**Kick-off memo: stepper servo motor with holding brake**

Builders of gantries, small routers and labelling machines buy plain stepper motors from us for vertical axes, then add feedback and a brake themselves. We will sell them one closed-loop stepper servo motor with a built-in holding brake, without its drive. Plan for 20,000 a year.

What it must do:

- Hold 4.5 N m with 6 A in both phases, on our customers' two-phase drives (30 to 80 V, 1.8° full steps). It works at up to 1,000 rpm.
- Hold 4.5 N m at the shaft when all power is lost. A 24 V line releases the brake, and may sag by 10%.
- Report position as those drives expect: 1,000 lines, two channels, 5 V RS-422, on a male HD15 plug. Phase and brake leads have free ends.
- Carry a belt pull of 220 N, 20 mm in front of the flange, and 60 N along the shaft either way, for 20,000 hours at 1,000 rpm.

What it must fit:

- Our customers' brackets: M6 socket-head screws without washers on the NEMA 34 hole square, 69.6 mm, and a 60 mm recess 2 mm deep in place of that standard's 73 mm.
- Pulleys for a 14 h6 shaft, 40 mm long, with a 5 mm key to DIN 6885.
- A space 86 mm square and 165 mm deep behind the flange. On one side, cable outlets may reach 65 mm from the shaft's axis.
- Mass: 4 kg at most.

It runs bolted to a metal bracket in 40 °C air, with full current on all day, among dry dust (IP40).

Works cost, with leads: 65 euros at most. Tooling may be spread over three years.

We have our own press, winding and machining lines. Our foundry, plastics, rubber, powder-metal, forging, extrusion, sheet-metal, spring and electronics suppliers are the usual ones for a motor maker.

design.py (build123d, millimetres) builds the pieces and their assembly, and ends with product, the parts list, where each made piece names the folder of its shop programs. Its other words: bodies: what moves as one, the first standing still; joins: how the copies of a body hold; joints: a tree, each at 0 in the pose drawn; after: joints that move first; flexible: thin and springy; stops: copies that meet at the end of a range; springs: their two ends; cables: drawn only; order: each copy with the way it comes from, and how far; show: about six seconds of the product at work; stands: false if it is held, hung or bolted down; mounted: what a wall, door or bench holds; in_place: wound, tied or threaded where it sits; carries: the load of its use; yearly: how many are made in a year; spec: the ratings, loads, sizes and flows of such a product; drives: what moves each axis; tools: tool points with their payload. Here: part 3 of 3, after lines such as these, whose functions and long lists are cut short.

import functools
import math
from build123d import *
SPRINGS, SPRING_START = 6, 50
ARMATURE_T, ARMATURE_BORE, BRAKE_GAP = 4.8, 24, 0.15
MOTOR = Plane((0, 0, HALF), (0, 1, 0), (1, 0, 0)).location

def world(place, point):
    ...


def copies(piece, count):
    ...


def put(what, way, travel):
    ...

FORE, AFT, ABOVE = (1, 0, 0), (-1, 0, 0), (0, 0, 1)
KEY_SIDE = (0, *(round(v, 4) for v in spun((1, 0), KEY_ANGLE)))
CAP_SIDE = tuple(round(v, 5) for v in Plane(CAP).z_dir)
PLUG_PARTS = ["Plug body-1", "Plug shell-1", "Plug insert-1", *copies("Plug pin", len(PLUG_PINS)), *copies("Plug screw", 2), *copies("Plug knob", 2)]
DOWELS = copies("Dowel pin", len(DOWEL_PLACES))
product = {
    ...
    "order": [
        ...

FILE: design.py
        {"group": "reader", "steps": [{"put": ["Encoder board-1"]}, put(["Line driver-1", "Read head-1", "Encoder socket-1"], AFT, 6)]},
        {"group": "brake coil", "steps": [  # the wire's ends are soldered to the socket's pins in the open
            {"put": ["Bobbin-1"]}, {"put": ["Brake winding-1"], "in_place": "wound"}, put("Brake socket-1", FORE, 6)]},
        {"group": "brake unit", "steps": [
            {"put": ["Brake magnet-1"]}, put("@brake coil", FORE, 24), {"put": ["Potting-1"], "in_place": "poured"},  # with a dam in the slot
            put(copies("Brake spring", SPRINGS), FORE, 19), put("Armature-1", FORE, 10), put(copies("Spacer", 3), FORE, 12),
            put("Friction disc-1", FORE, 10), put("Counter plate-1", FORE, 10), put(copies("Plate screw", 3), FORE, 22)]},  # a mandrel centres the disc
        {"put": ["Rear shield-1"]}, put(DOWELS[1], FORE, 8), put(DOWELS[2], AFT, 8),
        put("Shim-1", FORE, 18), put("Wave washer-1", FORE, 18), put("@stator", FORE, 22), put("@rotor", FORE, 115),
        put("@front end", FORE, 65), put(copies("Tie screw", 4), FORE, 75),  # to 0.9 N m; the rotor is then magnetised in place
        put("@code wheel", AFT, 40), put("Set screw-1", KEY_SIDE, 45), put("@reader", ABOVE, 58), put(DOWELS[3:], AFT, 10), put(copies("Board screw", 2), AFT, 15),
        put("Encoder plug-1", ABOVE, 25), put("Phase plug-1", AFT, 12), put("Encoder housing-1", AFT, 40), put(copies("Housing screw", 4), AFT, 30),
        put("Felt ring-1", AFT, 20), put("Hub key-1", KEY_SIDE, 4), put("Brake hub-1", AFT, 20), put("Circlip-1", AFT, 6),
        # The brake goes on with 24 V at its socket, so that the disc floats and finds the slowly turning hub. It is bedded in and its torque is tested.
        put("@brake unit", AFT, 20), put(copies("Brake screw", 3), AFT, 48),
        put("Brake cover-1", AFT, 44), put(copies("Cover screw", 4), AFT, 48),
        put("Twin grommet-1", ABOVE, 10), put("Large hood-1", ABOVE, 15), put(copies("Hood screw", 4), ABOVE, 22),
        put("Brake plug-1", ABOVE, 12), put("Sleeve grommet-1", CAP_SIDE, 10), put("Small hood-1", CAP_SIDE, 12), put(copies("Small hood screw", 2), CAP_SIDE, 18),
        put("Output key-1", KEY_SIDE, 6), put(PLUG_PARTS, ABOVE, 20),  # the plug comes on the encoder lead, which is laid in before the hood
    ],
    "show": [
        {"move": {"brake": BRAKE_GAP}, "seconds": 0.4},
        {"move": {"shaft": 90}, "seconds": 0.7}, {"move": {"shaft": 180}, "seconds": 0.7},
        {"move": {"shaft": 900}, "seconds": 2, "steady": True}, {"move": {"shaft": 0}, "seconds": 2},
        {"move": {"brake": 0}, "seconds": 0.4},
    ],
    "carries": [{"on": ["Shaft-1"], "newtons": 220}],
    "stands": False,
    "mounted": ["Front shield-1"],
    "spec": {"grams": 3400, "volts": 48, "ip": 40, "mates": [["Front shield-1", "NEMA 34"]],
             "loads": [{"joint": "shaft", "newton_metres": 4.5}, {"on": "Shaft-1", "newtons": 220, "way": [0, 0, -1], "at": world(MOTOR, (0, 0, 20))}]},
}
